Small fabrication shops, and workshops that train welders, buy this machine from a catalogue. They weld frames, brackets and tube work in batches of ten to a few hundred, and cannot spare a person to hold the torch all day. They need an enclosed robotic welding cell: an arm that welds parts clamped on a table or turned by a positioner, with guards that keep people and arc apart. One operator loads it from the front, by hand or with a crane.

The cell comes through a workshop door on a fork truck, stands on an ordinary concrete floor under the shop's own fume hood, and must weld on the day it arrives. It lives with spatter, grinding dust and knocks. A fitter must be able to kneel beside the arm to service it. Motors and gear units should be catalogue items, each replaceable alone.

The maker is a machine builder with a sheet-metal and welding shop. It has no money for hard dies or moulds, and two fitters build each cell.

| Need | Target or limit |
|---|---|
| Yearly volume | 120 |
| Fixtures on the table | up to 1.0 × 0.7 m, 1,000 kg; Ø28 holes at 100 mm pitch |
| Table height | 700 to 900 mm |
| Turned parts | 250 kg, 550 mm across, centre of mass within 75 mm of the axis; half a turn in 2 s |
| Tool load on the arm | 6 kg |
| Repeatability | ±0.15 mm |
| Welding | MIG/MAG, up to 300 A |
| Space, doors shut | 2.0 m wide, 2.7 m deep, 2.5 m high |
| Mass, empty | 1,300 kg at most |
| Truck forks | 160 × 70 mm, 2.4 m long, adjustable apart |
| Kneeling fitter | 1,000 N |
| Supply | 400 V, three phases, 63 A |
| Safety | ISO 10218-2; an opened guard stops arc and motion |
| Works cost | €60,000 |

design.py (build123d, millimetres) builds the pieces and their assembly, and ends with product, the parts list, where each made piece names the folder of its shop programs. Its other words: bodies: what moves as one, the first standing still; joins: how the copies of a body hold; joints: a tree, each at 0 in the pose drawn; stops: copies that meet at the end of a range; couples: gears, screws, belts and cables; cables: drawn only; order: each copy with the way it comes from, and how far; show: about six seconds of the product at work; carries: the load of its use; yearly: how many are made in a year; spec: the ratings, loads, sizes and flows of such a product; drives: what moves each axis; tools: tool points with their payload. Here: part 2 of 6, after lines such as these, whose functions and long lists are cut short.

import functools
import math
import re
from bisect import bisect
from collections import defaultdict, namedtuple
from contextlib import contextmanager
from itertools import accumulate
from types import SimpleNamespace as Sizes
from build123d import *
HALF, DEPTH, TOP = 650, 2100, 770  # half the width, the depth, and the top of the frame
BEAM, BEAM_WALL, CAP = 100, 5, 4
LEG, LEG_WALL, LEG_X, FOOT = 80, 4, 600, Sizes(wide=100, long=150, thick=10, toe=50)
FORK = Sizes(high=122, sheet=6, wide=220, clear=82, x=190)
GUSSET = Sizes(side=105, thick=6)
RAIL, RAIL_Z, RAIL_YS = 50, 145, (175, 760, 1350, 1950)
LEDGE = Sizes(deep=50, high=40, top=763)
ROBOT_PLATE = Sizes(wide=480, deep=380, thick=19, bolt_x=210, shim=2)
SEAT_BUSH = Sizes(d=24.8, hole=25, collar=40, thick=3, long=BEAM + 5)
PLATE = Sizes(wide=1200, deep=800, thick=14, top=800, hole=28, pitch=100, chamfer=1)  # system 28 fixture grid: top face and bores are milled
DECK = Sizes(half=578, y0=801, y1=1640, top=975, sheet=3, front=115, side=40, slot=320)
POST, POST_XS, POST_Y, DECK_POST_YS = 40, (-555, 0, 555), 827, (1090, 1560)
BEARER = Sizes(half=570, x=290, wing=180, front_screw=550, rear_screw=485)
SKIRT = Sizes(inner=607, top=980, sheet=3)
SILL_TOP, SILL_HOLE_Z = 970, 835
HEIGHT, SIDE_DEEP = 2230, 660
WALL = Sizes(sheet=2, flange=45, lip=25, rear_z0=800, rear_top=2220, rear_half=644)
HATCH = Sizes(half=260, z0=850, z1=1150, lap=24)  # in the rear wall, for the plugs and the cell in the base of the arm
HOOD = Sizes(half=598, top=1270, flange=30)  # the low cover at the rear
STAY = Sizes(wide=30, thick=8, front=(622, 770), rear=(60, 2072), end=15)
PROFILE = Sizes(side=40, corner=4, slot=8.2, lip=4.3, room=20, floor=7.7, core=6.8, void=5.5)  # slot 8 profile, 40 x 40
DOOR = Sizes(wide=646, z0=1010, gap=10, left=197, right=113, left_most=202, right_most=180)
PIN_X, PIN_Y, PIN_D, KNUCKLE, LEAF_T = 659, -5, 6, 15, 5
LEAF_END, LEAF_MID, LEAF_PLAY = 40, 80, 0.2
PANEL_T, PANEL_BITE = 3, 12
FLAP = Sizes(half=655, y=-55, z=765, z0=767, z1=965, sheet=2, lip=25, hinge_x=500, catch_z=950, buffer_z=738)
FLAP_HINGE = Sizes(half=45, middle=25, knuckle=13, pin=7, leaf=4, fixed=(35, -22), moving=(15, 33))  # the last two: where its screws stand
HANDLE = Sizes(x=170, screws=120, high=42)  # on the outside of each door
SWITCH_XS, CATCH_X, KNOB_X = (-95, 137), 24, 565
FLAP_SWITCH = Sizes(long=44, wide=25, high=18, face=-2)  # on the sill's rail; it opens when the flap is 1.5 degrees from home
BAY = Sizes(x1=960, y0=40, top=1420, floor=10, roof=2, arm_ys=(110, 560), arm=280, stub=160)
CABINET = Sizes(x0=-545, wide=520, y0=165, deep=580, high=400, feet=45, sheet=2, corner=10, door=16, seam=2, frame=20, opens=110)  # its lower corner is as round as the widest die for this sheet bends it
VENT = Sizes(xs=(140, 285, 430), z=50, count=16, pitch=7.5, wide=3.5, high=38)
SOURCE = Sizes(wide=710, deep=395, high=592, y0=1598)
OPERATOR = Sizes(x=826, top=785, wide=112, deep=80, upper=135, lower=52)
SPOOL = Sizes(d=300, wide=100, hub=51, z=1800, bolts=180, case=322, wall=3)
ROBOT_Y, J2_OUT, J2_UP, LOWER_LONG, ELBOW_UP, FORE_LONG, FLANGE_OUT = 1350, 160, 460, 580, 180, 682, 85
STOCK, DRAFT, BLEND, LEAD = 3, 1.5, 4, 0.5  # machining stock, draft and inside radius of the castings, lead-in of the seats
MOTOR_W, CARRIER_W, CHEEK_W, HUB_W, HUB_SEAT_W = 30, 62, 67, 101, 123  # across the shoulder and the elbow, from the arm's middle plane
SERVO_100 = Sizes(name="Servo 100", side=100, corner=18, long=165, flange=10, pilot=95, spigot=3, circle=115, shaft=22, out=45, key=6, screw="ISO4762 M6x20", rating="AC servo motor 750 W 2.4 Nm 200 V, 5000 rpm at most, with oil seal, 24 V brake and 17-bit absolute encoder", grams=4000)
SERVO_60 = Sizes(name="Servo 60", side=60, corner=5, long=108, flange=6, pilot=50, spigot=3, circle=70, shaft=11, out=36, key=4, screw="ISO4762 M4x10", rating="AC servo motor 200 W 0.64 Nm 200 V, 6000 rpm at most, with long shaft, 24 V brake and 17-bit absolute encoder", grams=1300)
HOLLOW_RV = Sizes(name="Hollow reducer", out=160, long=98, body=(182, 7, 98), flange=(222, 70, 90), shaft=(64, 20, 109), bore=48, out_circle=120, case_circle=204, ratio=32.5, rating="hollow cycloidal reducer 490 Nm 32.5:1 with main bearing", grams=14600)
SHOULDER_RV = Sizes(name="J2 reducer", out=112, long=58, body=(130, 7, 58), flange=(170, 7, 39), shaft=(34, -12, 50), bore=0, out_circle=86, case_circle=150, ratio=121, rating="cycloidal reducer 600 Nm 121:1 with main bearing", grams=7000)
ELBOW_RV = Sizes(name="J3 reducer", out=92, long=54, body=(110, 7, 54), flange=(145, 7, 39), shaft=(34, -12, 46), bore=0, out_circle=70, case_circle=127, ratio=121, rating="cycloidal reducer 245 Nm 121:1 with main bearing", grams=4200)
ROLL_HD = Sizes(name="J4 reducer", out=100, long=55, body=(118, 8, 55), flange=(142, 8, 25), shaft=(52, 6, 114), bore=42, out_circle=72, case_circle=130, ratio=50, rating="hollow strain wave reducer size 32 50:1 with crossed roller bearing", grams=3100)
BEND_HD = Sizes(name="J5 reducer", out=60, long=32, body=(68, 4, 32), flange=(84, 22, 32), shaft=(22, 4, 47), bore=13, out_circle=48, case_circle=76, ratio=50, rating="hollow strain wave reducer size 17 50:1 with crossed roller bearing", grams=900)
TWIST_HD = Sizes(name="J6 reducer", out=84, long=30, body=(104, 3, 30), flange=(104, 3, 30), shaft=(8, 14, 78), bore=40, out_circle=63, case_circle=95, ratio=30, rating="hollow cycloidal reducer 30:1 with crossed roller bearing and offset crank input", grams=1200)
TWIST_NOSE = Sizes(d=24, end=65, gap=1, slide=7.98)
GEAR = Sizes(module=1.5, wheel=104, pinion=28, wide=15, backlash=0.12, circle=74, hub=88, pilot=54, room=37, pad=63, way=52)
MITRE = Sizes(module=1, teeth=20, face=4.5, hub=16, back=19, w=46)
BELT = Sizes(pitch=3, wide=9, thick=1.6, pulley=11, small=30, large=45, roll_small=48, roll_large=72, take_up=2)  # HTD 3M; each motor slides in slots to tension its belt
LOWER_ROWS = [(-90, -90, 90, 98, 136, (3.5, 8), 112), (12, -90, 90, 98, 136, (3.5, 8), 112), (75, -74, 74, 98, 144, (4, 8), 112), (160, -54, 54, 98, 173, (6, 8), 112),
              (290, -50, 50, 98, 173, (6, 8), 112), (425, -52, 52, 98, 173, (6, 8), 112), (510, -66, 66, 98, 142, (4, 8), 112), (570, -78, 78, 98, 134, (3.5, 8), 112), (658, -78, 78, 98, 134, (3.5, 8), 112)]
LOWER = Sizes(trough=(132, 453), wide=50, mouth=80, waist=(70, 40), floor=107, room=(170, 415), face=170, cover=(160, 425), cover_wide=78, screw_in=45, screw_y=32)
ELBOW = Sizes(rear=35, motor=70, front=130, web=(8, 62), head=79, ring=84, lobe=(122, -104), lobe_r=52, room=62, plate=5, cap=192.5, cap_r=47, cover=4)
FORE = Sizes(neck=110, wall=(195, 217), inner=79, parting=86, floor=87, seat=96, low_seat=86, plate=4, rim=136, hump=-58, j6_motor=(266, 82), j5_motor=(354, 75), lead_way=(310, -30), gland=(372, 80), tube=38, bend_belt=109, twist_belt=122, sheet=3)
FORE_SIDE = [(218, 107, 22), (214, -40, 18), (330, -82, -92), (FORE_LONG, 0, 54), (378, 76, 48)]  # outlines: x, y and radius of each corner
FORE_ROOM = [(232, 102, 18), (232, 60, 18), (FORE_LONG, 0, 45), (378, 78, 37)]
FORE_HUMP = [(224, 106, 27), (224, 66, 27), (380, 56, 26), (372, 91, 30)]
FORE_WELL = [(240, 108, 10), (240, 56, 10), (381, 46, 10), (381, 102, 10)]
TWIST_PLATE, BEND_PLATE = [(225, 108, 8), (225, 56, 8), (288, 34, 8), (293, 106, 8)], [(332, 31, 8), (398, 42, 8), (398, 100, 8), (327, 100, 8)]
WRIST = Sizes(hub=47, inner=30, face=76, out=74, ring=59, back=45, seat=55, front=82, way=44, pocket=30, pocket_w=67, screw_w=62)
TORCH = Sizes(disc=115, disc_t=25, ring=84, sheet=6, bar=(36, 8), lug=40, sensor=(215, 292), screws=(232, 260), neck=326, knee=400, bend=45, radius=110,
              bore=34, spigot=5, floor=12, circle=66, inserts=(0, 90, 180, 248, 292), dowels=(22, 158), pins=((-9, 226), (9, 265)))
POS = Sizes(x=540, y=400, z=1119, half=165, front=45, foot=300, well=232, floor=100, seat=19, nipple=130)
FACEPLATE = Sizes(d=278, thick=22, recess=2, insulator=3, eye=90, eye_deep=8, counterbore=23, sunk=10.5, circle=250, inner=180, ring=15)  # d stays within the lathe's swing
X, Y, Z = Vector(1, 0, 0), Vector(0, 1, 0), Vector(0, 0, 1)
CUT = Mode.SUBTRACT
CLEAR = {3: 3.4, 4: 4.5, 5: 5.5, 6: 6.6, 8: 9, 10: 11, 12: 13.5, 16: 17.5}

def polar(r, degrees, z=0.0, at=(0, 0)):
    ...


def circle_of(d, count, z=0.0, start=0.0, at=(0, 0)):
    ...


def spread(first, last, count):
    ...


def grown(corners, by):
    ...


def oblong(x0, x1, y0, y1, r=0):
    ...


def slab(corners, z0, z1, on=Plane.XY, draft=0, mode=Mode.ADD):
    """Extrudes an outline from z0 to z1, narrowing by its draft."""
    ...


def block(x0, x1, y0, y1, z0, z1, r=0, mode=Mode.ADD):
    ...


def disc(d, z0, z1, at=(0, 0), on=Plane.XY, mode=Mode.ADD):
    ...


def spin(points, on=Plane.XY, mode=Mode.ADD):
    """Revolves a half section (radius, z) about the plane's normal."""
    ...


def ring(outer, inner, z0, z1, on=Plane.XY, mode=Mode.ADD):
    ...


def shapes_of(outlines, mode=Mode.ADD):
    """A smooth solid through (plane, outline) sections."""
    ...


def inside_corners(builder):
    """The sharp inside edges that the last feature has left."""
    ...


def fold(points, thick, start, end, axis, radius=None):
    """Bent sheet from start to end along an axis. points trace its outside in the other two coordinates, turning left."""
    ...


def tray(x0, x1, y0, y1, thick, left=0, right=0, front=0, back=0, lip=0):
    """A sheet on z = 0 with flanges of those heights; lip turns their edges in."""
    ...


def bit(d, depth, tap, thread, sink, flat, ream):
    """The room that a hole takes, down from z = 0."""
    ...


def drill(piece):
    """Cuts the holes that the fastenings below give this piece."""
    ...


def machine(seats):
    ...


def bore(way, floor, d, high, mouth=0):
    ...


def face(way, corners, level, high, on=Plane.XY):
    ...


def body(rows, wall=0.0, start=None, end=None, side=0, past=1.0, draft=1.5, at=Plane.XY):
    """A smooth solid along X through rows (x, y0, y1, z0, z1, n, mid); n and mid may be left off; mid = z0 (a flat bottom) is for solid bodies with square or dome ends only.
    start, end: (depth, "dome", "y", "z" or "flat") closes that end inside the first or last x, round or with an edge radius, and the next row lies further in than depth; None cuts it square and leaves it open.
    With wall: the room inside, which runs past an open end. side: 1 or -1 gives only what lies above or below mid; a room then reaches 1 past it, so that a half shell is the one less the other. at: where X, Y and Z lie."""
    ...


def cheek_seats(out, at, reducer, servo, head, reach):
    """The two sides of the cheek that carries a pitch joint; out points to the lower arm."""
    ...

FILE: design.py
LOWER_COVER = oblong(*LOWER.cover, -LOWER.cover_wide / 2, LOWER.cover_wide / 2, 12)
# The trough opens into a wide mouth at each end, so that the hose swings there on a long bend
LOWER_WAIST = [(LOWER.trough[0] + LOWER.waist[0], -LOWER.wide / 2 - LOWER.waist[1], -LOWER.waist[1]), (LOWER.trough[1] - LOWER.waist[0], -LOWER.wide / 2 - LOWER.waist[1], -LOWER.waist[1])]
LOWER_TROUGH = [(LOWER.trough[0], 0, LOWER.mouth / 2), *LOWER_WAIST, (LOWER.trough[1], 0, LOWER.mouth / 2), *((x, -y, r) for x, y, r in LOWER_WAIST[::-1])]
LOWER_HUBS = ((0, SHOULDER_RV), (LOWER_LONG, ELBOW_RV))
LOWER_SEATS = [face(Z, grown(LOWER_COVER, 22), LOWER.face, 10),
               *(seat for x, r in LOWER_HUBS for seat in (bore(-Z, (x, 0, HUB_W), r.flange[0] + 14, 10), bore(-Z, (x, 0, CARRIER_W + r.long + 2), r.body[0] + 0.04, 30, CARRIER_W + r.long + 2 - HUB_W)))]


@functools.cache
def lower_arm_casting():
    with BuildPart() as room:
        block(*LOWER.room, -41, 41, LOWER.floor - 1, LOWER.face - 11)
        fillet(room.edges(), 14)
    with BuildPart() as p:
        add(body(LOWER_ROWS, start=(90, "z"), end=(78, "z")))
        add(room.part, mode=CUT)
        slab(LOWER_TROUGH, LOWER.floor + 3, 190, mode=CUT)
        fillet(inside_corners(p), BLEND)
        for x, r in LOWER_HUBS:
            slab([(x, 0, r.body[0] / 2 - STOCK)], HUB_W - 6, LOWER_ROWS[0][6] - 1, draft=3, mode=CUT)
            fillet(inside_corners(p), BLEND)
    return p.part


def make_lower_arm():
    with BuildPart() as p:
        add(lower_arm_casting())
        machine(LOWER_SEATS)
        drill("Lower arm")
    return p.part


def make_cover(name, outline, thick, windows=()):
    with BuildPart() as p:
        slab(outline, 0, thick)
        for window in windows:
            slab(window, 0, thick, mode=CUT)
        drill(name)
    return p.part


# The elbow housing is drawn across the forearm's axis: (y, w, radius).
ELBOW_BLOCK = [(ELBOW_UP + 38, 44, 44), (ELBOW_UP - 40, 44, 44), (*ELBOW.lobe, ELBOW.lobe_r), (ELBOW_UP + 8, -14, ELBOW.ring - 8)]
ELBOW_ROOM = [(ELBOW_UP, 0, 68), (*ELBOW.lobe, 38)]
ELBOW_GLAND, ROLL_DROP = Vector(68, ELBOW_UP, 84), -13  # the harness elbow, and the hole under it for the roll motor's leads


def beyond_lobe(by):
    """A point further out on the line from the forearm's axis through the roll motor."""
    return tuple(polar(by, math.degrees(math.atan2(ELBOW.lobe[1], ELBOW.lobe[0] - ELBOW_UP)), at=ELBOW.lobe))[:2]


ELBOW_SEATS = [face(-X, grown(ELBOW_BLOCK, 4), ELBOW.rear, 20, Plane.YZ), bore(Z, ELBOW_GLAND, 62, 10), face(X, grown(ELBOW_BLOCK, 4), ELBOW.front, 10, Plane.YZ),
               bore(X, (ELBOW.front - 33, ELBOW_UP, 0), ROLL_HD.body[0] + 0.04, 40, 33), bore(X, (ELBOW.motor, *beyond_lobe(45)), 188, 10),
               bore(X, (ELBOW.room - 3, *ELBOW.lobe), SERVO_60.pilot + 4, 20), *cheek_seats(Z, Vector(), ELBOW_RV, SERVO_100, ELBOW.head, 14)]


@functools.cache
def elbow_casting():
    rear, cheek = ELBOW.rear - STOCK, (MOTOR_W + CHEEK_W) / 2
    with BuildPart() as upright:
        slab([(0, 0, ELBOW.head), (rear, -68, 14), (104, 118, 20), (rear + 24, 130, 20), (rear - 18, 104, -18)], 0, 100)  # with the lug below
        slab([(-90, cheek - 20, 0), (rear, cheek - 23, 0), (140, cheek - 20, 0), (140, cheek + 20, 0), (rear, cheek + 23, 0), (-90, cheek + 20, 0)], -200, 100, Plane.XZ, mode=Mode.INTERSECT)
    with BuildPart() as p:
        slab(ELBOW_BLOCK, rear, ELBOW.front + STOCK, Plane.YZ, DRAFT)
        fillet(p.faces().sort_by(Axis.X)[-1].edges(), 8)
        slab([(*beyond_lobe(88), 140)], ELBOW.front + 8, ELBOW.motor + STOCK, Plane.YZ, DRAFT, CUT)
        fillet(inside_corners(p), BLEND)
        add(upright.part)
        slab(ELBOW_ROOM, rear - 1, ELBOW.room, Plane.YZ, 2, CUT)
        fillet(inside_corners(p), BLEND)
        thick, eye = ELBOW.web  # a web behind the reducer, by which the casting is screwed down for milling
        slab([(ELBOW_UP, 0, ROLL_HD.body[0] / 2 - 2)], ELBOW.front + 8, ELBOW.room + thick, Plane.YZ, DRAFT, CUT)
        fillet(inside_corners(p), BLEND)
        slab([(ELBOW_UP, 0, eye / 2)], ELBOW.room + thick + 1, ELBOW.room - 1, Plane.YZ, DRAFT, CUT)
    return p.part


def make_elbow():
    with BuildPart() as p:
        add(elbow_casting())
        machine(ELBOW_SEATS)
        drill("Elbow housing")
    return p.part


def make_gland():
    with BuildPart() as p:
        spin([(2.5, -8), (6, -8), (6, 5.5), (8.3, 5.5), (8.3, 16), (6, 22), (2.5, 22)])
        with BuildSketch():
            RegularPolygon(7.5, 6, major_radius=False)
            Circle(2.5, mode=CUT)
        extrude(amount=3.5)
    return p.part


CAP_LONG, CAP_SCREW_X, ROLL_SCREWS, ROLL_LEAD = ELBOW.cap - ELBOW.motor - ELBOW.plate, 40, [(14, 35.5), (-14, -35.5), (14, -35.5)], (-11, 35.5)
LEAD_BUSH = Sizes(r=5, apart=9, leads=(6, 4))  # for the roll motor's power and encoder leads
LEAD_WAYS = [(ROLL_LEAD[0] + k * LEAD_BUSH.apart / 2, ROLL_LEAD[1]) for k in (1, -1)]
LEAD_SLOT = [(*at, LEAD_BUSH.r) for at in LEAD_WAYS]


def make_lead_bush():
    with BuildPart() as p:
        slab(LEAD_SLOT, -ELBOW.plate, 0)
        slab(grown(LEAD_SLOT, 0.4), 0, 1)
        for at, d in zip(LEAD_WAYS, LEAD_BUSH.leads):
            disc(d + 0.4, -ELBOW.plate, 1, at, mode=CUT)
    return p.part


def slots(spots, turn=0):
    """For M4 screws, along the belt."""
    return [[(*tuple(polar(k * BELT.take_up, turn, at=spot))[:2], CLEAR[4] / 2) for k in (-1, 1)] for spot in spots]


def make_motor_cap():
    """Covers the roll motor; along z from the motor's plate."""
    long, r, wall = CAP_LONG, ELBOW.cap_r, 2.5
    with BuildPart() as room:
        disc(2 * (r - wall), 0, long - wall)
        fillet(room.faces().sort_by(Axis.Z)[-1].edges(), 9 - wall)
        for x in (-CAP_SCREW_X, CAP_SCREW_X):
            disc(12, 0, long, (x, 0), mode=CUT)
    with BuildPart() as p:
        disc(2 * r, 0, long)
        fillet(p.faces().sort_by(Axis.Z)[-1].edges(), 9)
        add(room.part, mode=CUT)
        drill("Motor cap")
    return p.part


def make_feeder():
    """Four-roll wire feeder, along z from its mounting face to the inlet."""
    with BuildPart() as p:
        block(-75, 42, -50, 45, 0, 140, 8)
        chamfer(p.faces().sort_by(Axis.Z)[-1].edges(), 6)
        disc(64, 45, 130, (-20, 75), Plane.XZ)  # its motor
        disc(24, 140, 175)
        disc(26, -16, 0)
        disc(18, 42, 60, FEEDER_SOCKET, Plane.YZ)  # for its motor, tachometer and gas valve
        drill("Wire feeder")
    return p.part


FEEDER_SOCKET, FEEDER_PAD = (-30, 105), 20
FEEDER_BUSH = Sizes(bore=5.2, d=7.4, long=12, collar=12, thick=1.5)  # reaches through the steel cover into the pad
J4_FACE = ELBOW.front + ROLL_HD.flange[2]
FORE_SEATS = [face(Z, [c for c in grown(FORE_SIDE, 12) if c[2] > 0], FORE.rim, 10), *(face(Z, grown(outline, BELT.take_up + 0.5), w, FORE.rim + 5 - w) for outline, w in ((TWIST_PLATE, FORE.seat), (BEND_PLATE, FORE.low_seat))),
              bore(Z, (FORE_LONG, 0, FORE.seat), BEND_HD.flange[0] + 1.5, 45), bore(Z, (FORE_LONG, 0, FORE.inner - 4), BEND_HD.body[0] + 0.04, 30, FORE.seat - FORE.inner + 4),
              bore(-X, (J4_FACE - 3, 0, 0), FORE.neck + 14, 12), bore(-X, (J4_FACE, 0, 0), ROLL_HD.out + 0.04, 10, 3), bore(-X, (FORE.wall[1] + 5, 0, 0), FORE.tube, 75, FORE.wall[1] + 2 - J4_FACE),
              bore(-X, (J4_FACE + 3, 0, 0), FORE.tube + 9, 10)]


@functools.cache
def forearm_casting():
    x0, x1 = FORE.wall
    with BuildPart() as side:
        slab(FORE_SIDE, FORE.parting, FORE.rim + STOCK, draft=DRAFT)
        slab(FORE_SIDE, FORE.parting, FORE.inner, draft=DRAFT)
        fillet(side.faces().sort_by(Axis.Z)[0].edges(), 6)
    with BuildPart() as hump:
        slab(grown(FORE_HUMP, 2), FORE.parting, FORE.hump, draft=1)
        slab(grown(FORE_HUMP, 2), FORE.parting, FORE.parting + 6, draft=20)
        fillet(hump.faces().sort_by(Axis.Z)[0].edges(), 15)
    with BuildPart() as p:
        add([side.part, hump.part])
        blend = [(x, y, r + 2) for x, y, r in FORE_HUMP]
        shapes_of([(Plane.XY.offset(FORE.inner + 1 - down), [(x + out * (k > 1), y - out * (k > 0), r - down / 10) for k, (x, y, r) in enumerate(blend)]) for down, out in ((0, 14), (3, 7), (8, 2), (18, 0))])
        slab([(235, 116, 23), (235, 100, 23), (365, 90, 23), (365, 105, 23)], FORE.parting, 58, draft=DRAFT)  # rib on top
        slab([(-40, FORE.parting + 4, 15), (0.5, 0, FORE.neck / 2 + 1), (80, -20, 20), (80, FORE.parting, 20)], x0 + 4, x1, Plane.YZ)  # the web that joins neck, hump and side
        disc(FORE.neck, J4_FACE - 3 - STOCK, x0 + 6, on=Plane.YZ)
        slab(FORE_ROOM, FORE.rim + 5, FORE.seat + STOCK, draft=1.2, mode=CUT)
        fillet(inside_corners(p), BLEND)
        slab([(440, 62, 22), (440, 44, 22), (606, 4, 22), (606, 26, 22)], FORE.seat + 5, FORE.floor, draft=3, mode=CUT)
        fillet(inside_corners(p), BLEND)
        slab(FORE_WELL, FORE.seat + 5, FORE.hump + 9, draft=1.1, mode=CUT)
        fillet(inside_corners(p), BLEND)
    return p.part


def make_forearm():
    with BuildPart() as p:
        add(forearm_casting())
        machine(FORE_SEATS)
        drill("Forearm")
    return p.part


# The guide tube's collar is shut in between the forearm and the reducer; z runs from the reducer's face
GUIDE = Sizes(r=FORE.tube / 2 - 0.1, bore=33, collar=FORE.tube / 2 + 4, thick=2.9, rear=ELBOW.rear + 4 - J4_FACE, front=FORE.wall[1] - J4_FACE)
GUIDE_PROFILE = [(GUIDE.bore / 2, GUIDE.rear), (GUIDE.r, GUIDE.rear), (GUIDE.r, 0), (GUIDE.collar, 0), (GUIDE.collar, GUIDE.thick), (GUIDE.r, GUIDE.thick), (GUIDE.r, GUIDE.front - LEAD), (GUIDE.r - LEAD, GUIDE.front), (GUIDE.bore / 2, GUIDE.front)]


def make_turned(profile, name=""):
    with BuildPart() as p:
        spin(profile)
        drill(name)
    return p.part


def make_pulley_guard():
    """The raised box on the side cover, over the wrist motors' pulleys."""
    with BuildPart() as p:
        slab(GUARD_OUTLINE, 0, 36, draft=6)
        fillet(p.faces().sort_by(Axis.Z)[-1].edges(), 5)
        slab(grown(GUARD_OUTLINE, -3), 0, 33, draft=6, mode=CUT)
        for at in GUARD_SCREWS:
            disc(10, 0, 34, at)
        drill("Pulley cover")
    return p.part


GUARD_OUTLINE = [(236, 90, 22), (236, 42, 22), (400, 44, 22), (392, 84, 22)]
GUARD_SCREWS = [(223.5, 66), (408, 63)]
# 8 k5 under the gear and the wrist's bearing, then relieved, and 8 g5 where it slides into the second bearing and the pulley
TWIST_SHAFT = Sizes(d=8.005, relief=7.8, slide=7.99, w0=MITRE.w + 8, w1=FORE.twist_belt + BELT.pulley, relief_w=(WRIST.out + 1, WRIST.out + BEND_HD.shaft[2] - 7))
TWIST_ROUNDS = list(zip((TWIST_SHAFT.d, TWIST_SHAFT.relief, TWIST_SHAFT.slide), (TWIST_SHAFT.w0, *TWIST_SHAFT.relief_w), (*TWIST_SHAFT.relief_w, TWIST_SHAFT.w1)))


def make_twist_shaft():
    long, r = TWIST_SHAFT.w1 - TWIST_SHAFT.w0, TWIST_SHAFT.d / 2
    with BuildPart() as p:
        for d, w0, w1 in TWIST_ROUNDS:
            disc(d, w0 - TWIST_SHAFT.w0, w1 - TWIST_SHAFT.w0)
        rims = p.edges().filter_by(GeomType.CIRCLE).sort_by(Axis.Z)
        chamfer([rims[0], rims[-1]], LEAD)
        for z in (0, long - BELT.pulley):
            block(3, r + 1, -r, r, z, z + BELT.pulley, mode=CUT)
    return p.part


WRIST_SEATS = [bore(Z, (0, 0, WRIST.face), 190, 10), bore(Z, (0, 0, WRIST.out), BEND_HD.out + 0.04, 8, WRIST.face - WRIST.out), bore(Z, (0, 0, WRIST.out - 5), 16, 8, 5), bore(Z, (0, 0, WRIST.pocket_w - 1), 12, 10),
               bore(-Z, (0, 0, WRIST.inner), 2 * WRIST.back - 5, 10), bore(-Z, (0, 0, WRIST.pocket_w), WRIST.pocket, 45),
               bore(X, (WRIST.front, 0, 8), 170, 10), bore(X, (WRIST.seat, 0, 0), TWIST_HD.body[0] + 0.04, 34, WRIST.front - WRIST.seat), bore(X, (WRIST.back - 3, 0, 0), WRIST.way, 18), bore(X, (4, 0, MITRE.w), TWIST_NOSE.d, 85, WRIST.front - 4)]


@functools.cache
def wrist_casting():
    outline = [(0, 0, WRIST.hub), (WRIST.front - 10, -26, 12), (WRIST.front - 9, 0, 12), (WRIST.front - 10, 26, 12)]
    r, lean = WRIST.ring + 1, 1.5
    with BuildPart() as hub:
        slab(outline, 0, 100)
        slab([(0, WRIST.inner - STOCK, 0), (r, WRIST.inner - STOCK + lean, 0), (r, WRIST.face + STOCK - lean, 0), (0, WRIST.face + STOCK, 0), (-r, WRIST.face + STOCK - lean, 0), (-r, WRIST.inner - STOCK + lean, 0)], -100, 100, Plane.YZ, mode=Mode.INTERSECT)
    with BuildPart() as p:
        disc(2 * WRIST.ring, 0, 100, on=Plane.YZ)
        slab([(WRIST.back - lean, 0, 0), (WRIST.back, -r, 0), (WRIST.front + STOCK - lean, -r, 0), (WRIST.front + STOCK, 0, 0), (WRIST.front + STOCK - lean, r, 0), (WRIST.back, r, 0)], -100, 100, mode=Mode.INTERSECT)
        add(hub.part)
    return p.part


def make_wrist():
    with BuildPart() as p:
        add(wrist_casting())
        machine(WRIST_SEATS)
        drill("Wrist")
    return p.part


# ================================================================ torch; z runs from the wrist's centre along the last axis
# The insulator's spigot centres it in the flange, and a dowel clocks it.
SPIGOT_R = TWIST_HD.bore / 2 - 0.02
INSULATOR_PROFILE = [(TORCH.bore / 2, -TORCH.spigot), (SPIGOT_R - LEAD, -TORCH.spigot), (SPIGOT_R, LEAD - TORCH.spigot), (SPIGOT_R, 0), (TORCH.disc / 2 - 1, 0), (TORCH.disc / 2, 1),
                     (TORCH.disc / 2, TORCH.disc_t - 7), (TORCH.disc / 2 - 7, TORCH.disc_t), (TORCH.bore / 2, TORCH.disc_t)]


# The torch bracket: a ring with a bar welded on it.
BAR_Z = FLANGE_OUT + TORCH.disc_t + TORCH.sheet
TORCH_RING = [(0, 0, TORCH.ring / 2), *((x * (TORCH.bar[0] / 2 - 1), 1 - TORCH.lug - TORCH.bar[1], 3) for x in (-1, 1))]
TORCH_BAR = oblong(-TORCH.bar[0] / 2, TORCH.bar[0] / 2, 0, TORCH.screws[1] + 12 - BAR_Z)


def make_cable_coupling():
    with BuildPart() as p:
        spin([(1, 118), (17, 118), (20, 122), (20, 140), (16, 144), (16, 165), (6, 165), (6, 124), (1, 124)])
    return p.part


def make_torch_body():
    with BuildPart() as p:
        spin([(6, 165), (20, 165), (23, 168), (23, TORCH.sensor[0]), (6, TORCH.sensor[0])])
    return p.part


def make_shock_sensor():
    z0, z1 = TORCH.sensor
    with BuildPart() as p:
        spin([(6, z0), (28, z0), (30, z0 + 2), (30, z0 + 24), (28.5, z0 + 25), (28.5, z0 + 28), (30, z0 + 29), (30, z1 - 22), (24, z1 - 16), (24, z1), (6, z1)])
        block(-14, 14, -TORCH.lug, -20, z0 + 6, z1 - 22)
        drill("Shock sensor")
    return p.part


NOSE = Pos(0, 0, TORCH.knee) * Rot(TORCH.bend, 0, 0)  # z runs from the neck's knee to the wire


def make_torch_neck():
    z1, tangent = TORCH.sensor[1], TORCH.radius * math.tan(math.radians(TORCH.bend / 2))
    with BuildPart() as p:
        with BuildLine() as path:
            FilletPolyline((0, 0, TORCH.neck), (0, 0, TORCH.knee), (NOSE * Pos(0, 0, tangent + 30)).position, radius=TORCH.radius)
        with BuildSketch(Plane.XY.offset(TORCH.neck)):
            Circle(10)
            Circle(4, mode=CUT)
        sweep(path=path.line)
        spin([(4, z1), (14, z1), (14, TORCH.neck - 8), (12, TORCH.neck - 6), (12, TORCH.neck), (4, TORCH.neck)])
    return p.part


NECK_END = TORCH.radius * math.tan(math.radians(TORCH.bend / 2)) + 30


def make_nose_part(profile):
    with BuildPart() as p:
        spin([(r, NECK_END + z) for r, z in profile])
    return p.part


NOZZLE_INSULATOR = [(4, 0), (10.5, 0), (10.5, 8), (4, 8)]
TIP_HOLDER = [(4, 8), (9.5, 8), (9.5, 30), (5, 30), (5, 55), (3, 55), (3, 45), (4, 44)]
CONTACT_TIP = [(0.6, 48), (3, 48), (3, 86), (2, 94), (0.6, 94)]
GAS_NOZZLE = [(8, 30), (9.5, 30), (9.5, 78), (8, 96), (6.5, 96), (8, 78)]

# ================================================================ table
SIDE_X, BEAM_Z, UNDER = HALF - BEAM / 2, TOP - BEAM / 2, TOP - BEAM
LEG_IN = LEG_X - LEG / 2
# Hollow sections: width, height, wall and length.
TUBES = {"Leg": (LEG, LEG, LEG_WALL, UNDER - FOOT.thick), "Bay arm": (BEAM, BEAM, BEAM_WALL, BAY.arm), "Ledge": (LEDGE.deep, LEDGE.high, 3, 2 * HALF),
         **dict.fromkeys(("Left beam", "Right beam"), (BEAM, BEAM, BEAM_WALL, DEPTH - 2 * CAP)), **dict.fromkeys(("Cross beam", "Plate beam"), (BEAM, BEAM, BEAM_WALL, 2 * (HALF - BEAM))),
         "Side rail": (RAIL, RAIL, 3, DEPTH - 2 * LEG), "Shelf rail": (RAIL, RAIL, 3, 2 * LEG_IN), **dict.fromkeys(("Riser post", "Deck post"), (POST, POST, 4, DECK.top - 7 - TOP)), "Hood post": (POST, POST, 4, HOOD.top - 5 - TOP),
         "Deck bearer": (POST, POST, 4, 2 * BEARER.half), "Long bearer": (POST, POST, 4, DECK_POST_YS[1] - DECK_POST_YS[0] - POST), "Wing bearer": (POST, POST, 4, BEARER.half - BEARER.wing),
         "Bearer post": (POST, POST, 4, DECK.top - DECK.sheet - POST - TOP)}


def make_tube(name):
    wide, high, wall, long = TUBES[name]
    with BuildPart() as p:
        with BuildSketch():
            RectangleRounded(wide, high, 1.6 * wall)
            RectangleRounded(wide - 2 * wall, high - 2 * wall, 0.6 * wall, mode=CUT)
        extrude(amount=long / 2, both=True)
        drill(name)
    return p.part


def make_foot():
    with BuildPart() as p:
        block(-FOOT.wide / 2, FOOT.wide / 2, -LEG / 2 - FOOT.toe, FOOT.long - LEG / 2 - FOOT.toe, 0, FOOT.thick, 12)
        for y in (-LEG / 2 - FOOT.toe / 2 - 3, 0):  # for the floor anchor, and to vent the leg
            disc(14, 0, FOOT.thick, (0, y), mode=CUT)
    return p.part


def make_fork_beam():
    """Two of these angles, welded along the top, make the channel for a fork lift."""
    with BuildPart() as p:
        fold([(LEG / 2, 0), (LEG / 2, FORK.high), (0, FORK.high)], FORK.sheet, -LEG_IN, LEG_IN, "x", 8)
        for x in (-FORK.x, FORK.x):
            slab(oblong(x - FORK.wide / 2, x + FORK.wide / 2, -20, FORK.clear, 6), -LEG, LEG, Plane.XZ, mode=CUT)
    return p.part


def make_gusset():
    with BuildPart() as p:
        with BuildSketch():
            Polygon((8, 0), (GUSSET.side, 0), (GUSSET.side, 6), (6, GUSSET.side), (0, GUSSET.side), (0, 8), align=None)
        extrude(amount=GUSSET.thick)
    return p.part


ROBOT_OUTLINE, ROBOT_WINDOW = oblong(-ROBOT_PLATE.wide / 2, ROBOT_PLATE.wide / 2, -ROBOT_PLATE.deep / 2, ROBOT_PLATE.deep / 2, 15), [(0, 0, 60)]
SEAT_BUSH_PROFILE = [(0, -SEAT_BUSH.thick), (SEAT_BUSH.collar / 2, -SEAT_BUSH.thick), (SEAT_BUSH.collar / 2, 0), (SEAT_BUSH.d / 2, 0), (SEAT_BUSH.d / 2, SEAT_BUSH.long - 1), (SEAT_BUSH.d / 2 - 1, SEAT_BUSH.long), (0, SEAT_BUSH.long)]
SEAT_OUTLINE = oblong(POS.x - 20, 795, POS.y - 215, POS.y + 215, 4)
PLATE_OUTLINE = oblong(-PLATE.wide / 2, PLATE.wide / 2, 0, PLATE.deep, 4)
GRID = [(x + PLATE.pitch / 2, y + PLATE.pitch / 2) for y in range(0, PLATE.deep, PLATE.pitch) for x in range(-PLATE.wide // 2, PLATE.wide // 2, PLATE.pitch)]


def make_fixture_plate():
    with BuildPart() as p:
        slab(PLATE_OUTLINE, 0, PLATE.thick)
        with Locations(*GRID):
            add(bit(PLATE.hole, PLATE.thick, 0, 0, PLATE.hole + 2 * PLATE.chamfer, True, False).translate(Z * PLATE.thick), mode=CUT)
        drill("Fixture plate")
    return p.part


def spacer_profile(high):
    return [(5.5, 0), (12, 0), (12, high), (5.5, high)]


PLATE_SPACER, SEAT_SPACER = PLATE.top - PLATE.thick - TOP, PLATE.top - TOP - BAY.floor


def make_deck():
    with BuildPart() as p:
        tray(-DECK.half, DECK.half, DECK.y0, DECK.y1, DECK.sheet, DECK.side, DECK.side, DECK.front)
        slab([(0, y, DECK.slot / 2) for y in (ROBOT_Y, DEPTH)], 0, DECK.sheet, mode=CUT)
        drill("Deck")
    return p.part


def make_deck_filler():
    half = DECK.slot / 2 + 22
    with BuildPart() as p:
        block(-half, half, 90, DECK.y1 - ROBOT_Y - 2, 0, 2, 6)
        disc(DECK.slot, 0, 2, mode=CUT)
        drill("Deck filler")
    return p.part


def make_stop_cover():
    """The low cover on the deck beside the turret."""
    with BuildPart() as p:
        block(-39, 39, -125, 125, 0, 22, 4)
        fillet(p.faces().sort_by(Axis.Z)[-1].edges(), 2)
        block(-36, 36, -105, 105, 0, 19, 3, CUT)
        drill("Stop cover")
    return p.part


def make_tray(name, *sizes, **flanges):
    with BuildPart() as p:
        tray(*sizes, **flanges)
        drill(name)
    return p.part


WALL_HALF, SKIRT_HALF = (DEPTH - SIDE_DEEP) / 2, (DEPTH - SIDE_DEEP) / 2 - 6
REAR_Y = DEPTH - 2 * WALL.sheet  # the inside of the rear wall
HATCH_WINDOW, BAY_WINDOW = oblong(-HATCH.half, HATCH.half, HATCH.z0, HATCH.z1, 10), oblong(850, 900, 330, 470, 20)


def make_skirt():
    return make_tray("Skirt", -SKIRT_HALF, SKIRT_HALF, TOP, SKIRT.top, SKIRT.sheet, front=HALF - SKIRT.inner, back=HALF - SKIRT.inner)


def make_sill():
    return make_tray("Sill", -SIDE_DEEP, 0, TOP, SILL_TOP, SKIRT.sheet, right=PROFILE.side, front=PROFILE.side, back=PROFILE.side)


def make_side_wall():
    return make_tray("Side wall", -WALL_HALF, WALL_HALF, SKIRT.top, HEIGHT, WALL.sheet, **dict.fromkeys(("left", "right", "front", "back"), WALL.flange))


def make_rear_wall():
    with BuildPart() as p:
        add(make_tray("Rear wall", -WALL.rear_half, WALL.rear_half, WALL.rear_z0, WALL.rear_top, WALL.sheet, back=WALL.flange, lip=WALL.lip))
        slab(HATCH_WINDOW, 0, WALL.sheet, mode=CUT)
    return p.part


def make_low_cover():
    return make_tray("Low cover", -HOOD.half, HOOD.half, DECK.y1, REAR_Y, WALL.sheet, HOOD.flange, HOOD.flange, HOOD.top - DECK.top + 15, HOOD.flange)


def make_flap():
    return make_tray("Flap", FLAP.sheet - FLAP.half, FLAP.half - FLAP.sheet, FLAP.z0, FLAP.z1, FLAP.sheet, front=PROFILE.side, back=PROFILE.side, lip=FLAP.lip)


def make_flap_end():
    """Closes an end of the flap, with a lip between the flap's two."""
    half, t = (FLAP.z1 - FLAP.z0) / 2, FLAP.sheet
    with BuildPart() as p:
        block(0, PROFILE.side, -half, half, 0, t, 3)
        block(PROFILE.side - 3 * t, PROFILE.side, FLAP.lip - half - 1, half - FLAP.lip + 1, 0, t, mode=CUT)
        fold([(10, 0), (PROFILE.side, 0), (PROFILE.side, FLAP.lip)], t, FLAP.lip - half + 1, half - FLAP.lip - 1, "y")
        drill("Flap end")
    return p.part


STAY_LONG = math.dist(STAY.front, STAY.rear) + 2 * STAY.end


def make_stay():
    with BuildPart() as p:
        Box(STAY.wide, STAY.thick, STAY_LONG)
        drill("Stay")
    return p.part


def make_conduit_eye():
    with BuildPart() as p:
        block(-34, 34, -12, 12, 0, 4, 4)
        spin([(9, -10), (20, -10), (22, -6), (22, 6), (20, 10), (9, 10)], Plane.XZ.shift_origin((0, 0, 24)))
        drill("Conduit eye")
    return p.part


def make_spool_holder():
    """Hub for a 300 mm wire spool to EN ISO 544, with its bracket, its nut and the back of its case."""
    with BuildPart() as p:
        block(-SPOOL.bolts / 2 - 15, SPOOL.bolts / 2 + 15, -90, 90, 0, 12, 8)
        disc(SPOOL.case - 2 * SPOOL.wall, 12, 20)
        disc(SPOOL.hub - 0.5, 12, SPOOL.wide + 40)
        disc(80, 12, 25)
        disc(75, SPOOL.wide + 25, SPOOL.wide + 40)
        drill("Spool holder")
    return p.part


SPOOL_OUTLET = (20 - SPOOL.d / 2, 75)

def make_spool_lid():
    """Keeps fingers and the wall from the live wire; the conduit is clamped in its outlet."""
    z0, z1, r = 12, SPOOL.wide + 48, SPOOL.case / 2
    with BuildPart() as p:
        disc(SPOOL.case, z0, z1)
        fillet(p.faces().sort_by(Axis.Z)[-1].edges(), 8)
        disc(30, -60, -135, SPOOL_OUTLET, Plane.XZ)
        spin([(0, z0), (r - SPOOL.wall, z0), (r - SPOOL.wall, z1 - SPOOL.wall - 4), (r - SPOOL.wall - 4, z1 - SPOOL.wall), (0, z1 - SPOOL.wall)], mode=CUT)
        disc(16, -60, -135, SPOOL_OUTLET, Plane.XZ, CUT)
        disc(30, SPOOL.wide + 40, z1)  # bears on the hub
        drill("Spool lid")
    return p.part


def make_wire_spool():
    r = SPOOL.d / 2
    with BuildPart() as p:
        spin([(SPOOL.hub / 2, 0), (r, 0), (r, 5), (r - 20, 5), (r - 20, SPOOL.wide - 5), (r, SPOOL.wide - 5), (r, SPOOL.wide), (SPOOL.hub / 2, SPOOL.wide)])
    return p.part


# ================================================================ guard
SIDE, MID = PROFILE.side, PROFILE.side / 2
POST_X, FLOOR_Z = HALF - MID, TOP + BAY.floor
DOOR_HIGH, BAY_HIGH = HEIGHT - DOOR.z0, BAY.top - FLOOR_Z
PROFILES = {"Stile": DOOR_HIGH, "Door rail": DOOR.wide - 2 * SIDE, "Side frame rail": SIDE_DEEP - 2 * SIDE, "Sill rail": SIDE_DEEP, "Stub rail": BAY.stub, "Front post": HEIGHT - FLOOR_Z - SIDE, "Rear post": HEIGHT - FLOOR_Z,
            "Header": 2 * (HALF - SIDE), "Flap rail": 2 * FLAP.half, "Bay post": BAY_HIGH, "Bay front rail": BAY.x1 - HALF - 2 * SIDE, "Bay side rail": SIDE_DEEP - BAY.y0 - 2 * SIDE}
# The openings that the dark panels close.
PANELS = {"Door": (PROFILES["Door rail"], DOOR_HIGH - 2 * SIDE), "Left side": (PROFILES["Side frame rail"], DOOR_HIGH - 2 * SIDE), "Right side": (PROFILES["Side frame rail"], HEIGHT - SIDE - BAY.top),
          "Bay front": (PROFILES["Bay front rail"], BAY_HIGH - 2 * SIDE), "Bay side": (PROFILES["Bay side rail"], BAY_HIGH - 2 * SIDE)}


@functools.cache
def profile_section():
    half, lip, room = PROFILE.slot / 2, MID - PROFILE.lip, PROFILE.room / 2
    slot = [(half, MID + 1), (half, lip), (room, lip), (room, room + 3), (PROFILE.floor - 3, PROFILE.floor)]
    with BuildSketch() as s:
        RectangleRounded(SIDE, SIDE, PROFILE.corner)
        with PolarLocations(0, 4):
            Polygon(*[(-x, y) for x, y in slot], *slot[::-1], align=None, mode=CUT)
        with PolarLocations(21.5, 4, 45):
            Circle(PROFILE.void / 2, mode=CUT)
        Circle(PROFILE.core / 2, mode=CUT)
    return s.sketch.face()


def make_profile(name):
    with BuildPart() as p:
        extrude(profile_section(), PROFILES[name] / 2, Z, both=True)
        drill(name)
    return p.part


def make_slot_nut():
    with BuildPart() as p:
        block(-6.5, 6.5, -8, 8, -PROFILE.lip - 5, -PROFILE.lip)
        block(-3.9, 3.9, -8, 8, -PROFILE.lip, -1.3)
        disc(6, -SIDE, 0, mode=CUT)
    return p.part


def make_panel(name):
    wide, high = (v / 2 + PANEL_BITE for v in PANELS[name])
    with BuildPart() as p:
        block(-wide, wide, -high, high, 0, PANEL_T, 2)
    return p.part


def make_gasket(name):
    wide, high = (v / 2 for v in PANELS[name])
    with BuildPart() as p:
        block(-wide - 5, wide + 5, -high - 5, high + 5, PANEL_T, PROFILE.slot + 0.8)  # squeezed by 13 % in the slot
        block(-wide, wide, -high, high, PANEL_T, PROFILE.slot + 2)  # the lip that lies on the profile
        block(1.5 - wide, wide - 1.5, 1.5 - high, high - 1.5, PANEL_T, PROFILE.slot + 2, mode=CUT)
    return p.part


LEAVES = {"End leaf": LEAF_END, "Middle leaf": LEAF_MID, "Door leaf": (DOOR_HIGH - LEAF_MID) / 2 - LEAF_END - 2 * LEAF_PLAY}


@functools.cache
def leaf_section():
    with BuildSketch() as s:
        with Locations((0, 0)):
            Rectangle(PIN_X - HALF + SIDE - 2, LEAF_T, align=Align.MIN)
        Circle(KNUCKLE / 2)
        Circle(PIN_D / 2 + 0.1, mode=CUT)
    return s.sketch.face()


def make_leaf(name):
    with BuildPart() as p:
        extrude(leaf_section(), LEAVES[name] / 2, Z, both=True)
        drill(name)
    return p.part


def make_hinge_pin():
    with BuildPart() as p:
        Cylinder(PIN_D / 2, DOOR_HIGH)
    return p.part


def make_header_bracket():
    with BuildPart() as p:
        fold([(HALF - SIDE - KNOB_X + 15, 0), (0, 0), (0, -42)], 4, -15, 15, "y")
        drill("Header bracket")
    return p.part


def make_knob():
    with BuildPart() as p:
        spin([(0, -15), (3, -15), (3, 0), (9, 0), (9, 8), (21, 12), (21, 20), (17, 24), (0, 24)])
        for at in circle_of(50, 7):
            disc(12, 8, 24, at, mode=CUT)
    return p.part


def make_ball_catch():
    """Hangs under the header, with its jaws toward -y."""
    with BuildPart() as p:
        block(-19, 19, -12, 12, -5, 0, 2)
        block(-10, 10, -12, 12, -18, -5, 2)
        for x in (-1, 1):
            block(6 * x, 17 * x, -19, -8, -14, 0, 2)
        drill("Ball catch")
    return p.part


def make_strike():
    with BuildPart() as p:
        block(-13, 13, -12, 22, 0, 5, 2)
        block(-4, 4, 12, 20, 5, DOOR.gap + 8)
        drill("Door strike")
    return p.part


def make_door_magnet():
    with BuildPart() as p:
        block(-14, 14, -12, 12, 0, 5, 2)
        drill("Door magnet")
    return p.part


def make_door_switch():
    with BuildPart() as p:
        block(-21, 21, -12, 19, 0, 5, 2)
        block(-21, 21, 10, 50, 8, 18, 2)
        block(-21, 21, 10, 19, 0, 10, 2)
        drill("Door switch")
    return p.part


def make_flap_switch():
    """It senses toward -x."""
    with BuildPart() as p:
        slab(centred((FLAP_SWITCH.long, FLAP_SWITCH.wide), 2), 0, FLAP_SWITCH.high)
        drill("Flap switch")
    return p.part


def make_door_handle():
    half = HANDLE.screws / 2
    with BuildPart() as p:
        slab(oblong(-half - 10, half + 10, -10, HANDLE.high, 8), -10, 10, Plane.XZ)
        block(-2 * half, 2 * half, -half, half, -half, 0, mode=CUT)
        slab(oblong(10 - half, half - 10, -10, HANDLE.high - 12, 6), -10, 10, Plane.XZ, mode=CUT)
        drill("Door handle")
    return p.part


def make_flap_hinge(moving):
    """Torque hinge, along x: the fixed leaf has the pin and the outer knuckles, and its screws stand beside the moving leaf."""
    h, face = FLAP_HINGE, -LEDGE.deep - FLAP.y
    with BuildPart() as p:
        if moving:
            block(0.1 - h.middle, h.middle - 0.1, face - h.leaf, face, 0, h.moving[1] + 7)
        else:
            block(-h.half, h.half, face - h.leaf, face, h.fixed[1] - 10, -h.knuckle / 2 - 1)
        for x0, x1 in ((0.1 - h.middle, h.middle - 0.1),) if moving else ((-h.half, -h.middle), (h.middle, h.half)):
            disc(h.knuckle, x0, x1, on=Plane.YZ)
            if not moving:
                block(x0, x1, face - h.leaf, face, -h.knuckle, 0)
        disc(h.pin + 0.1 * moving, -h.half, h.half, on=Plane.YZ, mode=CUT if moving else Mode.ADD)
        drill("Flap leaf" if moving else "Ledge leaf")
    return p.part


def make_cable_clip():
    with BuildPart() as p:
        block(-9, 9, -10, 36, 0, 22, 3)
        disc(16, -10, 10, (23, 11), Plane.YZ, CUT)
        drill("Cable clip")
    return p.part


# ================================================================ controller, power source and operator box
MOUTH = CABINET.door + CABINET.seam  # where the welded shell begins, behind the door
CABINET_PORT, CABINET_FAN = (130, 90), (270, 240)  # on the rear wall
CABINET_HINGE = Sizes(half=17, high=50, knuckle=6, pin=3, leaf=3, screws=(9, 15), z=52)
DOOR_SEAL = Sizes(inset=7, wide=12, squeeze=1.8)  # the shut door squeezes its 6 mm crown by 30 %
# The mounting plate faces the door and passes through its frame, so that each unit's screws are reached from there
MOUNTING = Sizes(inset=25, thick=3, standoff=12, screws=(490, 324), lug=12)
# The cable entry has the cut-out and screws of size 24 B, and a split rubber insert that seals and grips each cable
ENTRY = Sizes(frame=(148, 58), cut=(112, 38), screws=(130, 32), thick=17, pitch=(19, 19))
ENTRY_CABLES = {"mains": 16, "earth": 6, "safe stop": 6, "motors": 16, "encoders": 12, "positioner": 14, "pendant": 8, "operator": 8, "source": 6, "doors": 5, "flap": 5}
ENTRY_WAYS = {name: ((k // 2 - 2.5) * ENTRY.pitch[0], (k % 2 - 0.5) * ENTRY.pitch[1]) for k, name in enumerate(ENTRY_CABLES)}
EARTH_BAR = Sizes(at=(120, 250), ways=8, pitch=11, side=10)  # one wire to each way
LATCH = Sizes(y=535, zs=(90, 310), d=22, body=12, reach=33, ramp=2.5)  # on the cabinet's door


def corners_of(size, at=(0, 0), z=0):
    return [(at[0] + j * size[0] / 2, at[1] + k * size[1] / 2, z) for j in (-1, 1) for k in (-1, 1)]


def centred(size, r=0, at=(0, 0)):
    return oblong(at[0] - size[0] / 2, at[0] + size[0] / 2, at[1] - size[1] / 2, at[1] + size[1] / 2, r)


def make_cabinet_body():
    """Floor and far wall, which stand between the hood's walls."""
    t, top = CABINET.sheet, CABINET.high - CABINET.sheet
    with BuildPart() as p:
        fold([(MOUTH, 0), (CABINET.wide, 0), (CABINET.wide, top)], t, t, CABINET.deep - t, "y", CABINET.corner - t)
        chamfer(p.edges().filter_by(Axis.X).group_by(Axis.Z)[-1], 0.6 * t)  # clears the hood's bends
        drill("Cabinet body")
    return p.part


def make_cabinet_hood():
    """Front wall, top and rear wall."""
    t = CABINET.sheet
    with BuildPart() as p:
        fold([(CABINET.deep, 0), (CABINET.deep, CABINET.high), (0, CABINET.high), (0, 0)], t, MOUTH, CABINET.wide, "x")
        fillet(p.edges().filter_by(Axis.Y).group_by(Axis.Z)[0].group_by(Axis.X)[-1], CABINET.corner)
        with BuildSketch(Plane.XZ):
            with Locations([(x, VENT.z) for x in VENT.xs]), GridLocations(VENT.pitch, 1, VENT.count, 1):
                SlotOverall(VENT.high, VENT.wide, rotation=90)
        extrude(amount=-t, mode=CUT)
        slab(centred(ENTRY.cut, 2, CABINET_PORT), t - CABINET.deep, -CABINET.deep, Plane.XZ, mode=CUT)
        with BuildSketch(Plane.XZ.offset(t - CABINET.deep)):  # the fan's finger guard
            for up in spread(-49.5, 49.5, 12):
                with Locations((CABINET_FAN[0], CABINET_FAN[1] + up)):
                    SlotOverall(2 * math.sqrt(56 ** 2 - up ** 2), 6)
        extrude(amount=t, mode=CUT)
        drill("Cabinet hood")
    return p.part


def door_outline(inset, r=0):
    return oblong(inset, CABINET.deep - inset, inset, CABINET.high - inset, r)


def make_cabinet_door():
    return make_tray("Cabinet door", 0, CABINET.deep, 0, CABINET.high, CABINET.sheet, *[CABINET.door] * 4)


def make_door_seal():
    with BuildPart() as p:
        slab(door_outline(DOOR_SEAL.inset, DOOR_SEAL.wide + 2), CABINET.sheet, MOUTH + DOOR_SEAL.squeeze)
        slab(door_outline(DOOR_SEAL.inset + DOOR_SEAL.wide, 2), CABINET.sheet, MOUTH + DOOR_SEAL.squeeze, mode=CUT)
    return p.part


HINGE_PIN = (0, -CABINET_HINGE.leaf - 0.5)


def make_butt_hinge(moving):
    """Its leaves lie on y = 0; the fixed one, toward +x, has the pin and the outer knuckles."""
    h, side = CABINET_HINGE, -1 if moving else 1
    end, middle, root = h.high / 2, h.high / 5, side * (h.knuckle / 2 + 0.2)
    with BuildPart() as p:
        block(root, side * (h.half - moving), -h.leaf, 0, -end, end)
        for z0, z1 in ((0.1 - middle, middle - 0.1),) if moving else ((-end, -middle), (middle, end)):
            disc(h.knuckle, z0, z1, HINGE_PIN)
            block(0, root, -h.leaf, -1, z0, z1)
        disc(h.pin + 0.1 * moving, -end, end, HINGE_PIN, mode=CUT if moving else Mode.ADD)
        drill("Cabinet door leaf" if moving else "Cabinet hinge")
    return p.part


def make_latch_spindle():
    """Of the quarter-turn latch; z runs inward from the door's outside."""
    z = LATCH.body + 0.1
    with BuildPart() as p:
        spin([(0, -3), (7.4, -3), (7.4, -1.1), (5.9, -1.1), (5.9, z), (0, z)])
        block(-1, 1, -5, 5, -3, -1.5, mode=CUT)
        block(-4, 4, -4, 4, z, z + 1.8)
        drill("Latch spindle")
    return p.part


def make_latch_cam():
    """The cranked tongue, toward -y, which catches behind the cabinet's frame; its edges rise as ramps that draw the door onto its seal."""
    z, catch = LATCH.body + 0.1, MOUTH + CABINET.sheet
    edge = catch + LATCH.ramp
    with BuildPart() as p:
        slab([(8, z, 0), (8, z + 2, 0), (-17, z + 2, 0), (-17, edge + 2, 0), (-19, edge + 2, 0), (-19, z, 0)], -8, 8, Plane.YZ)
        slab([(-8, edge, 0), (-2, catch, 0), (2, catch, 0), (8, edge, 0), (8, edge + 2, 0), (-8, edge + 2, 0)], 19, LATCH.reach, Plane.XZ)
        block(-4, 4, -4, 4, z, z + 2, mode=CUT)
    return p.part


LATCH_PROFILE = [(6, -1), (7.5, -1), (7.5, -4), (13, -4), (14, -3), (14, 0), (LATCH.d / 2, 0), (LATCH.d / 2, LATCH.body), (6, LATCH.body)]


def make_cable_entry():
    with BuildPart() as p:
        slab(centred(ENTRY.frame, 5), 0, ENTRY.thick)
        for name, d in ENTRY_CABLES.items():
            disc(d, 0, ENTRY.thick, ENTRY_WAYS[name], mode=CUT)
        drill("Cable entry")
    return p.part


def make_fan_filter():
    """Frame and grille; the mat behind the grille is not drawn"""
    with BuildPart() as p:
        block(-63, 63, -63, 63, 0, 3, 6)
        disc(124, 3, 12)
        disc(118, 0, 10, mode=CUT)
        with BuildSketch(Plane.XY.offset(10)):
            for up in spread(-49.5, 49.5, 12):
                with Locations((0, up)):
                    SlotOverall(2 * math.sqrt(56 ** 2 - up ** 2), 6)
        extrude(amount=2, mode=CUT)
        drill("Fan filter")
    return p.part


EARTH_WAYS = [(k - (EARTH_BAR.ways - 1) / 2) * EARTH_BAR.pitch for k in range(EARTH_BAR.ways)]


def make_earth_bar():
    with BuildPart() as p:
        slab(centred(((EARTH_BAR.ways + 2) * EARTH_BAR.pitch, EARTH_BAR.side)), 0, EARTH_BAR.side + 4)
        for x in EARTH_WAYS:
            disc(6, 4, EARTH_BAR.side + 4, (x, 0), mode=CUT)
            disc(7, EARTH_BAR.side / 2, EARTH_BAR.side / 2 + 3, (x, 9), Plane.XZ)  # its clamping screw
        drill("Earth bar")
    return p.part


def make_grommet(d):
    t, r = CABINET.sheet, d / 2
    with BuildPart() as p:
        spin([(r - 5, -3), (r + 4, -3), (r + 4, 0), (r, 0), (r, t), (r + 3, t), (r + 3, t + 3), (r - 5, t + 3)])
    return p.part


def make_edging():
    """Rubber U-section round the cable window in the bay's floor."""
    with BuildPart() as p:
        slab(BAY_WINDOW, 0, BAY.floor)
        for z in (-2, BAY.floor):
            slab(grown(BAY_WINDOW, 3), z, z + 2)
        slab(grown(BAY_WINDOW, -3), -2, BAY.floor + 2, mode=CUT)
    return p.part


def make_tube_plug():
    wide, high, wall, _ = TUBES["Ledge"]
    with BuildPart() as p:
        block(-wide / 2, wide / 2, -high / 2, high / 2, 0, 2, 1.6 * wall)
        block(wall - wide / 2, wide / 2 - wall, wall - high / 2, high / 2 - wall, -12, 0, 0.6 * wall)
        block(wall + 2 - wide / 2, wide / 2 - wall - 2, wall + 2 - high / 2, high / 2 - wall - 2, -12, 0, 1, CUT)
        disc(6, 0, 2, mode=CUT)
    return p.part


# On the outside of the left beam, with their handles 720 above the floor
SWITCH_BOX = Sizes(y=1450, wide=200, high=160, deep=100, lugs=222, gland=25, glands=(-60, 0, 60))
PENDANT = Sizes(y=1100, wide=175, high=326, deep=60, drop=150, pocket=110, wall=4)
HOOK = Sizes(y=890, saddle=40, lip=52, long=64, screws=128, turns=5, coil=(220, 400))  # the pendant's 6 m lead hangs on it in a coil


def make_main_switch():
    """y is up, and its handle looks toward +z."""
    box = SWITCH_BOX
    with BuildPart() as p:
        slab(centred((box.wide, box.high), 8), 0, box.deep)
        chamfer(p.faces().sort_by(Axis.Z)[-1].edges(), 3)
        slab(centred((box.lugs + 24, 30), 6), 0, 4)
        for x in box.glands:
            disc(34, box.high / 2, box.high / 2 + box.gland, (x, box.deep / 2), Plane.XZ)
        disc(64, box.deep, box.deep + 12)
        block(-6, 6, -26, 26, box.deep + 12, box.deep + 30, 2)
        drill("Main switch")
    return p.part


def make_pendant_holder():
    """A pocket, open at the top and slotted for the cable; y is up."""
    half, t, low = PENDANT.wide / 2 + 1, PENDANT.wall, -PENDANT.drop
    with BuildPart() as p:
        block(-half - t, half + t, low - t, 20, 0, t, 4)
        block(-half - t, half + t, low - t, low + PENDANT.pocket, 0, PENDANT.deep + 2 * t + 2, 4)
        block(-half, half, low, 0, t, PENDANT.deep + t + 2, mode=CUT)
        block(-12, 12, low - t, 0, PENDANT.deep / 2 - 8, 2 * PENDANT.deep, mode=CUT)
        drill("Pendant holder")
    return p.part


def make_cable_hook():
    """A round saddle with a lip; y is up."""
    t = PENDANT.wall
    with BuildPart() as p:
        ring(2 * HOOK.saddle, 2 * (HOOK.saddle - t), 0, HOOK.long)
        ring(2 * HOOK.lip, 2 * (HOOK.saddle - t), HOOK.long - t, HOOK.long)
        block(-HOOK.lip, HOOK.lip, -HOOK.lip, 0, 0, HOOK.long, mode=CUT)
        block(-HOOK.screws / 2 - 12, HOOK.screws / 2 + 12, -20, HOOK.saddle + 4, 0, t, 8)
        drill("Cable hook")
    return p.part


def make_pendant():
    half = PENDANT.wide / 2
    with BuildPart() as p:
        block(-half, half, 0, PENDANT.high, 0, PENDANT.deep, 18)
        fillet(p.faces().sort_by(Axis.Z)[-1].edges(), 6)
        block(-60, 60, 175, 265, PENDANT.deep - 2, PENDANT.deep, 3, CUT)  # screen
        block(-68, 68, 25, 160, PENDANT.deep - 1, PENDANT.deep, 6, CUT)  # keys
        block(-half - 6, -half, 130, 210, 12, 36, 2)  # enabling switch
        disc(18, 0, 35, (0, PENDANT.deep / 2), Plane.XZ)
    return p.part


def make_earth_lug():
    with BuildPart() as p:
        block(-5, 12, -5, 5, 0, 1, 4)
        disc(5, 10, 20, (0, 2.5), Plane.YZ)
        disc(5.3, 0, 1, mode=CUT)
    return p.part


def make_mount():
    with BuildPart() as p:
        disc(40, 0, CABINET.feet)
        drill("Cabinet foot")
    return p.part


# The controller's units: their two sizes on the plate, their height above it, and cooling fins
MODULES = {"Servo amplifier": (300, 240, 130, 14), "Processor unit": (90, 210, 140, 0), "Power supply": (62, 125, 120, 4), "Contactor": (45, 90, 80, 0), "Breaker": (75, 85, 90, 0), "Transformer": (180, 100, 180, 0)}


def make_module(name):
    wide, deep, high, fins = MODULES[name]
    with BuildPart() as p:
        block(-wide / 2, wide / 2, -deep / 2, deep / 2, 0, high - 12, 2)
        block(-wide / 2 - MOUNTING.lug, wide / 2 + MOUNTING.lug, -deep / 2, deep / 2, 0, MOUNTING.thick, 2)  # its flange
        block(-wide / 2 + 5, wide / 2 - 5, -deep / 2 + 5, -deep / 2 + 25, high - 12, high)  # terminals
        for x in spread(-wide / 2 + 10, wide / 2 - 10, fins) if fins else ():
            block(x - wide / fins / 4, x + wide / fins / 4, deep / 4, deep, 20, high, mode=CUT)
        drill(name)
    return p.part


def make_fan():
    with BuildPart() as p:
        block(-60, 60, -60, 60, 0, 38, 6)
        ring(114, 48, 0, 38, mode=CUT)
        for turn in range(0, 360, 72):
            add(Rot(0, 0, turn) * Pos(40, 0, 19) * Rot(35, 0, 0) * Solid.make_box(38, 30, 1.5, Plane((-19, -15, 0))))
        drill("Fan")
    return p.part


SOURCE_POLES, FEED_SOCKET = (-90, 0, 90), (-130, 450)


def make_power_source():
    with BuildPart() as p:
        block(-SOURCE.wide / 2, SOURCE.wide / 2, -SOURCE.deep / 2, SOURCE.deep / 2, 0, SOURCE.high, 25)
        fillet(p.faces().sort_by(Axis.Z)[-1].edges(), 20)
        for y in SOURCE_POLES:
            disc(36, SOURCE.wide / 2, SOURCE.wide / 2 + 20, (y, 120), Plane.YZ)
        disc(26, SOURCE.wide / 2, SOURCE.wide / 2 + 20, FEED_SOCKET, Plane.YZ)
        for z in range(200, 420, 24):
            block(SOURCE.wide / 2 - 6, SOURCE.wide, -140, 140, z, z + 10, mode=CUT)
        drill("Power source")
    return p.part


def make_operator_box():
    """x and y are those of its front, which lies on z = deep; y = 0 is its top."""
    half = OPERATOR.wide / 2
    with BuildPart() as p:
        block(-half, half, -OPERATOR.upper, 0, 0, OPERATOR.deep, 4)
        block(-half + 2, half - 2, -OPERATOR.upper + 2, -2, 2, OPERATOR.deep - 2, 2, CUT)
        block(-half, half, -5, 26, 0, 3, 3)
        block(14 - half, half - 14, -6, -4.5, OPERATOR.deep - 1, OPERATOR.deep, mode=CUT)  # the seam of its lid
        for x in (-26, 0, 26):  # the lid's screws
            for z in (16, OPERATOR.deep - 12):
                disc(5.5, 0, -1.6, (x, z), Plane.XZ)
        drill("Operator box")
    return p.part


def make_start_box():
    half = OPERATOR.wide / 2
    with BuildPart() as p:
        block(-half, half, -OPERATOR.upper - OPERATOR.lower, -OPERATOR.upper, 0, OPERATOR.deep, 4)
        block(-half + 12, half - 8, -OPERATOR.upper + 3, -OPERATOR.upper + 55, OPERATOR.deep, OPERATOR.deep + 1.5, 5)
        block(-half + 12, half - 8, -OPERATOR.upper - 10, -OPERATOR.upper + 10, OPERATOR.deep, OPERATOR.deep + 1.5)
        disc(20, OPERATOR.upper + OPERATOR.lower, OPERATOR.upper + OPERATOR.lower + 14, (0, OPERATOR.deep / 2), Plane.XZ)
    return p.part


def make_stop_collar():
    with BuildPart() as p:
        block(-21, 21, -30, 28, 0, 1.5, 12)
        disc(28, 1.5, 10)
    return p.part


def make_mushroom():
    with BuildPart() as p:
        spin([(0, 0), (10, 0), (10, 8), (16, 10), (16, 18), (12, 22), (0, 23)])
    return p.part


def make_button():
    with BuildPart() as p:
        block(-11, 11, -9, 9, 0, 9, 2)
    return p.part


def make_key_switch():
    with BuildPart() as p:
        disc(24, 0, 10)
        block(-1, 1, -4, 4, 10, 16)
        disc(20, -1, 1, (0, 24), Plane.YZ)
    return p.part


# ================================================================ positioner; z runs from the faceplate's front into the bay, y is up
POS_FACE = FACEPLATE.thick - FACEPLATE.recess + HOLLOW_RV.flange[2]
POS_REAR = POS_FACE + GEAR.pad
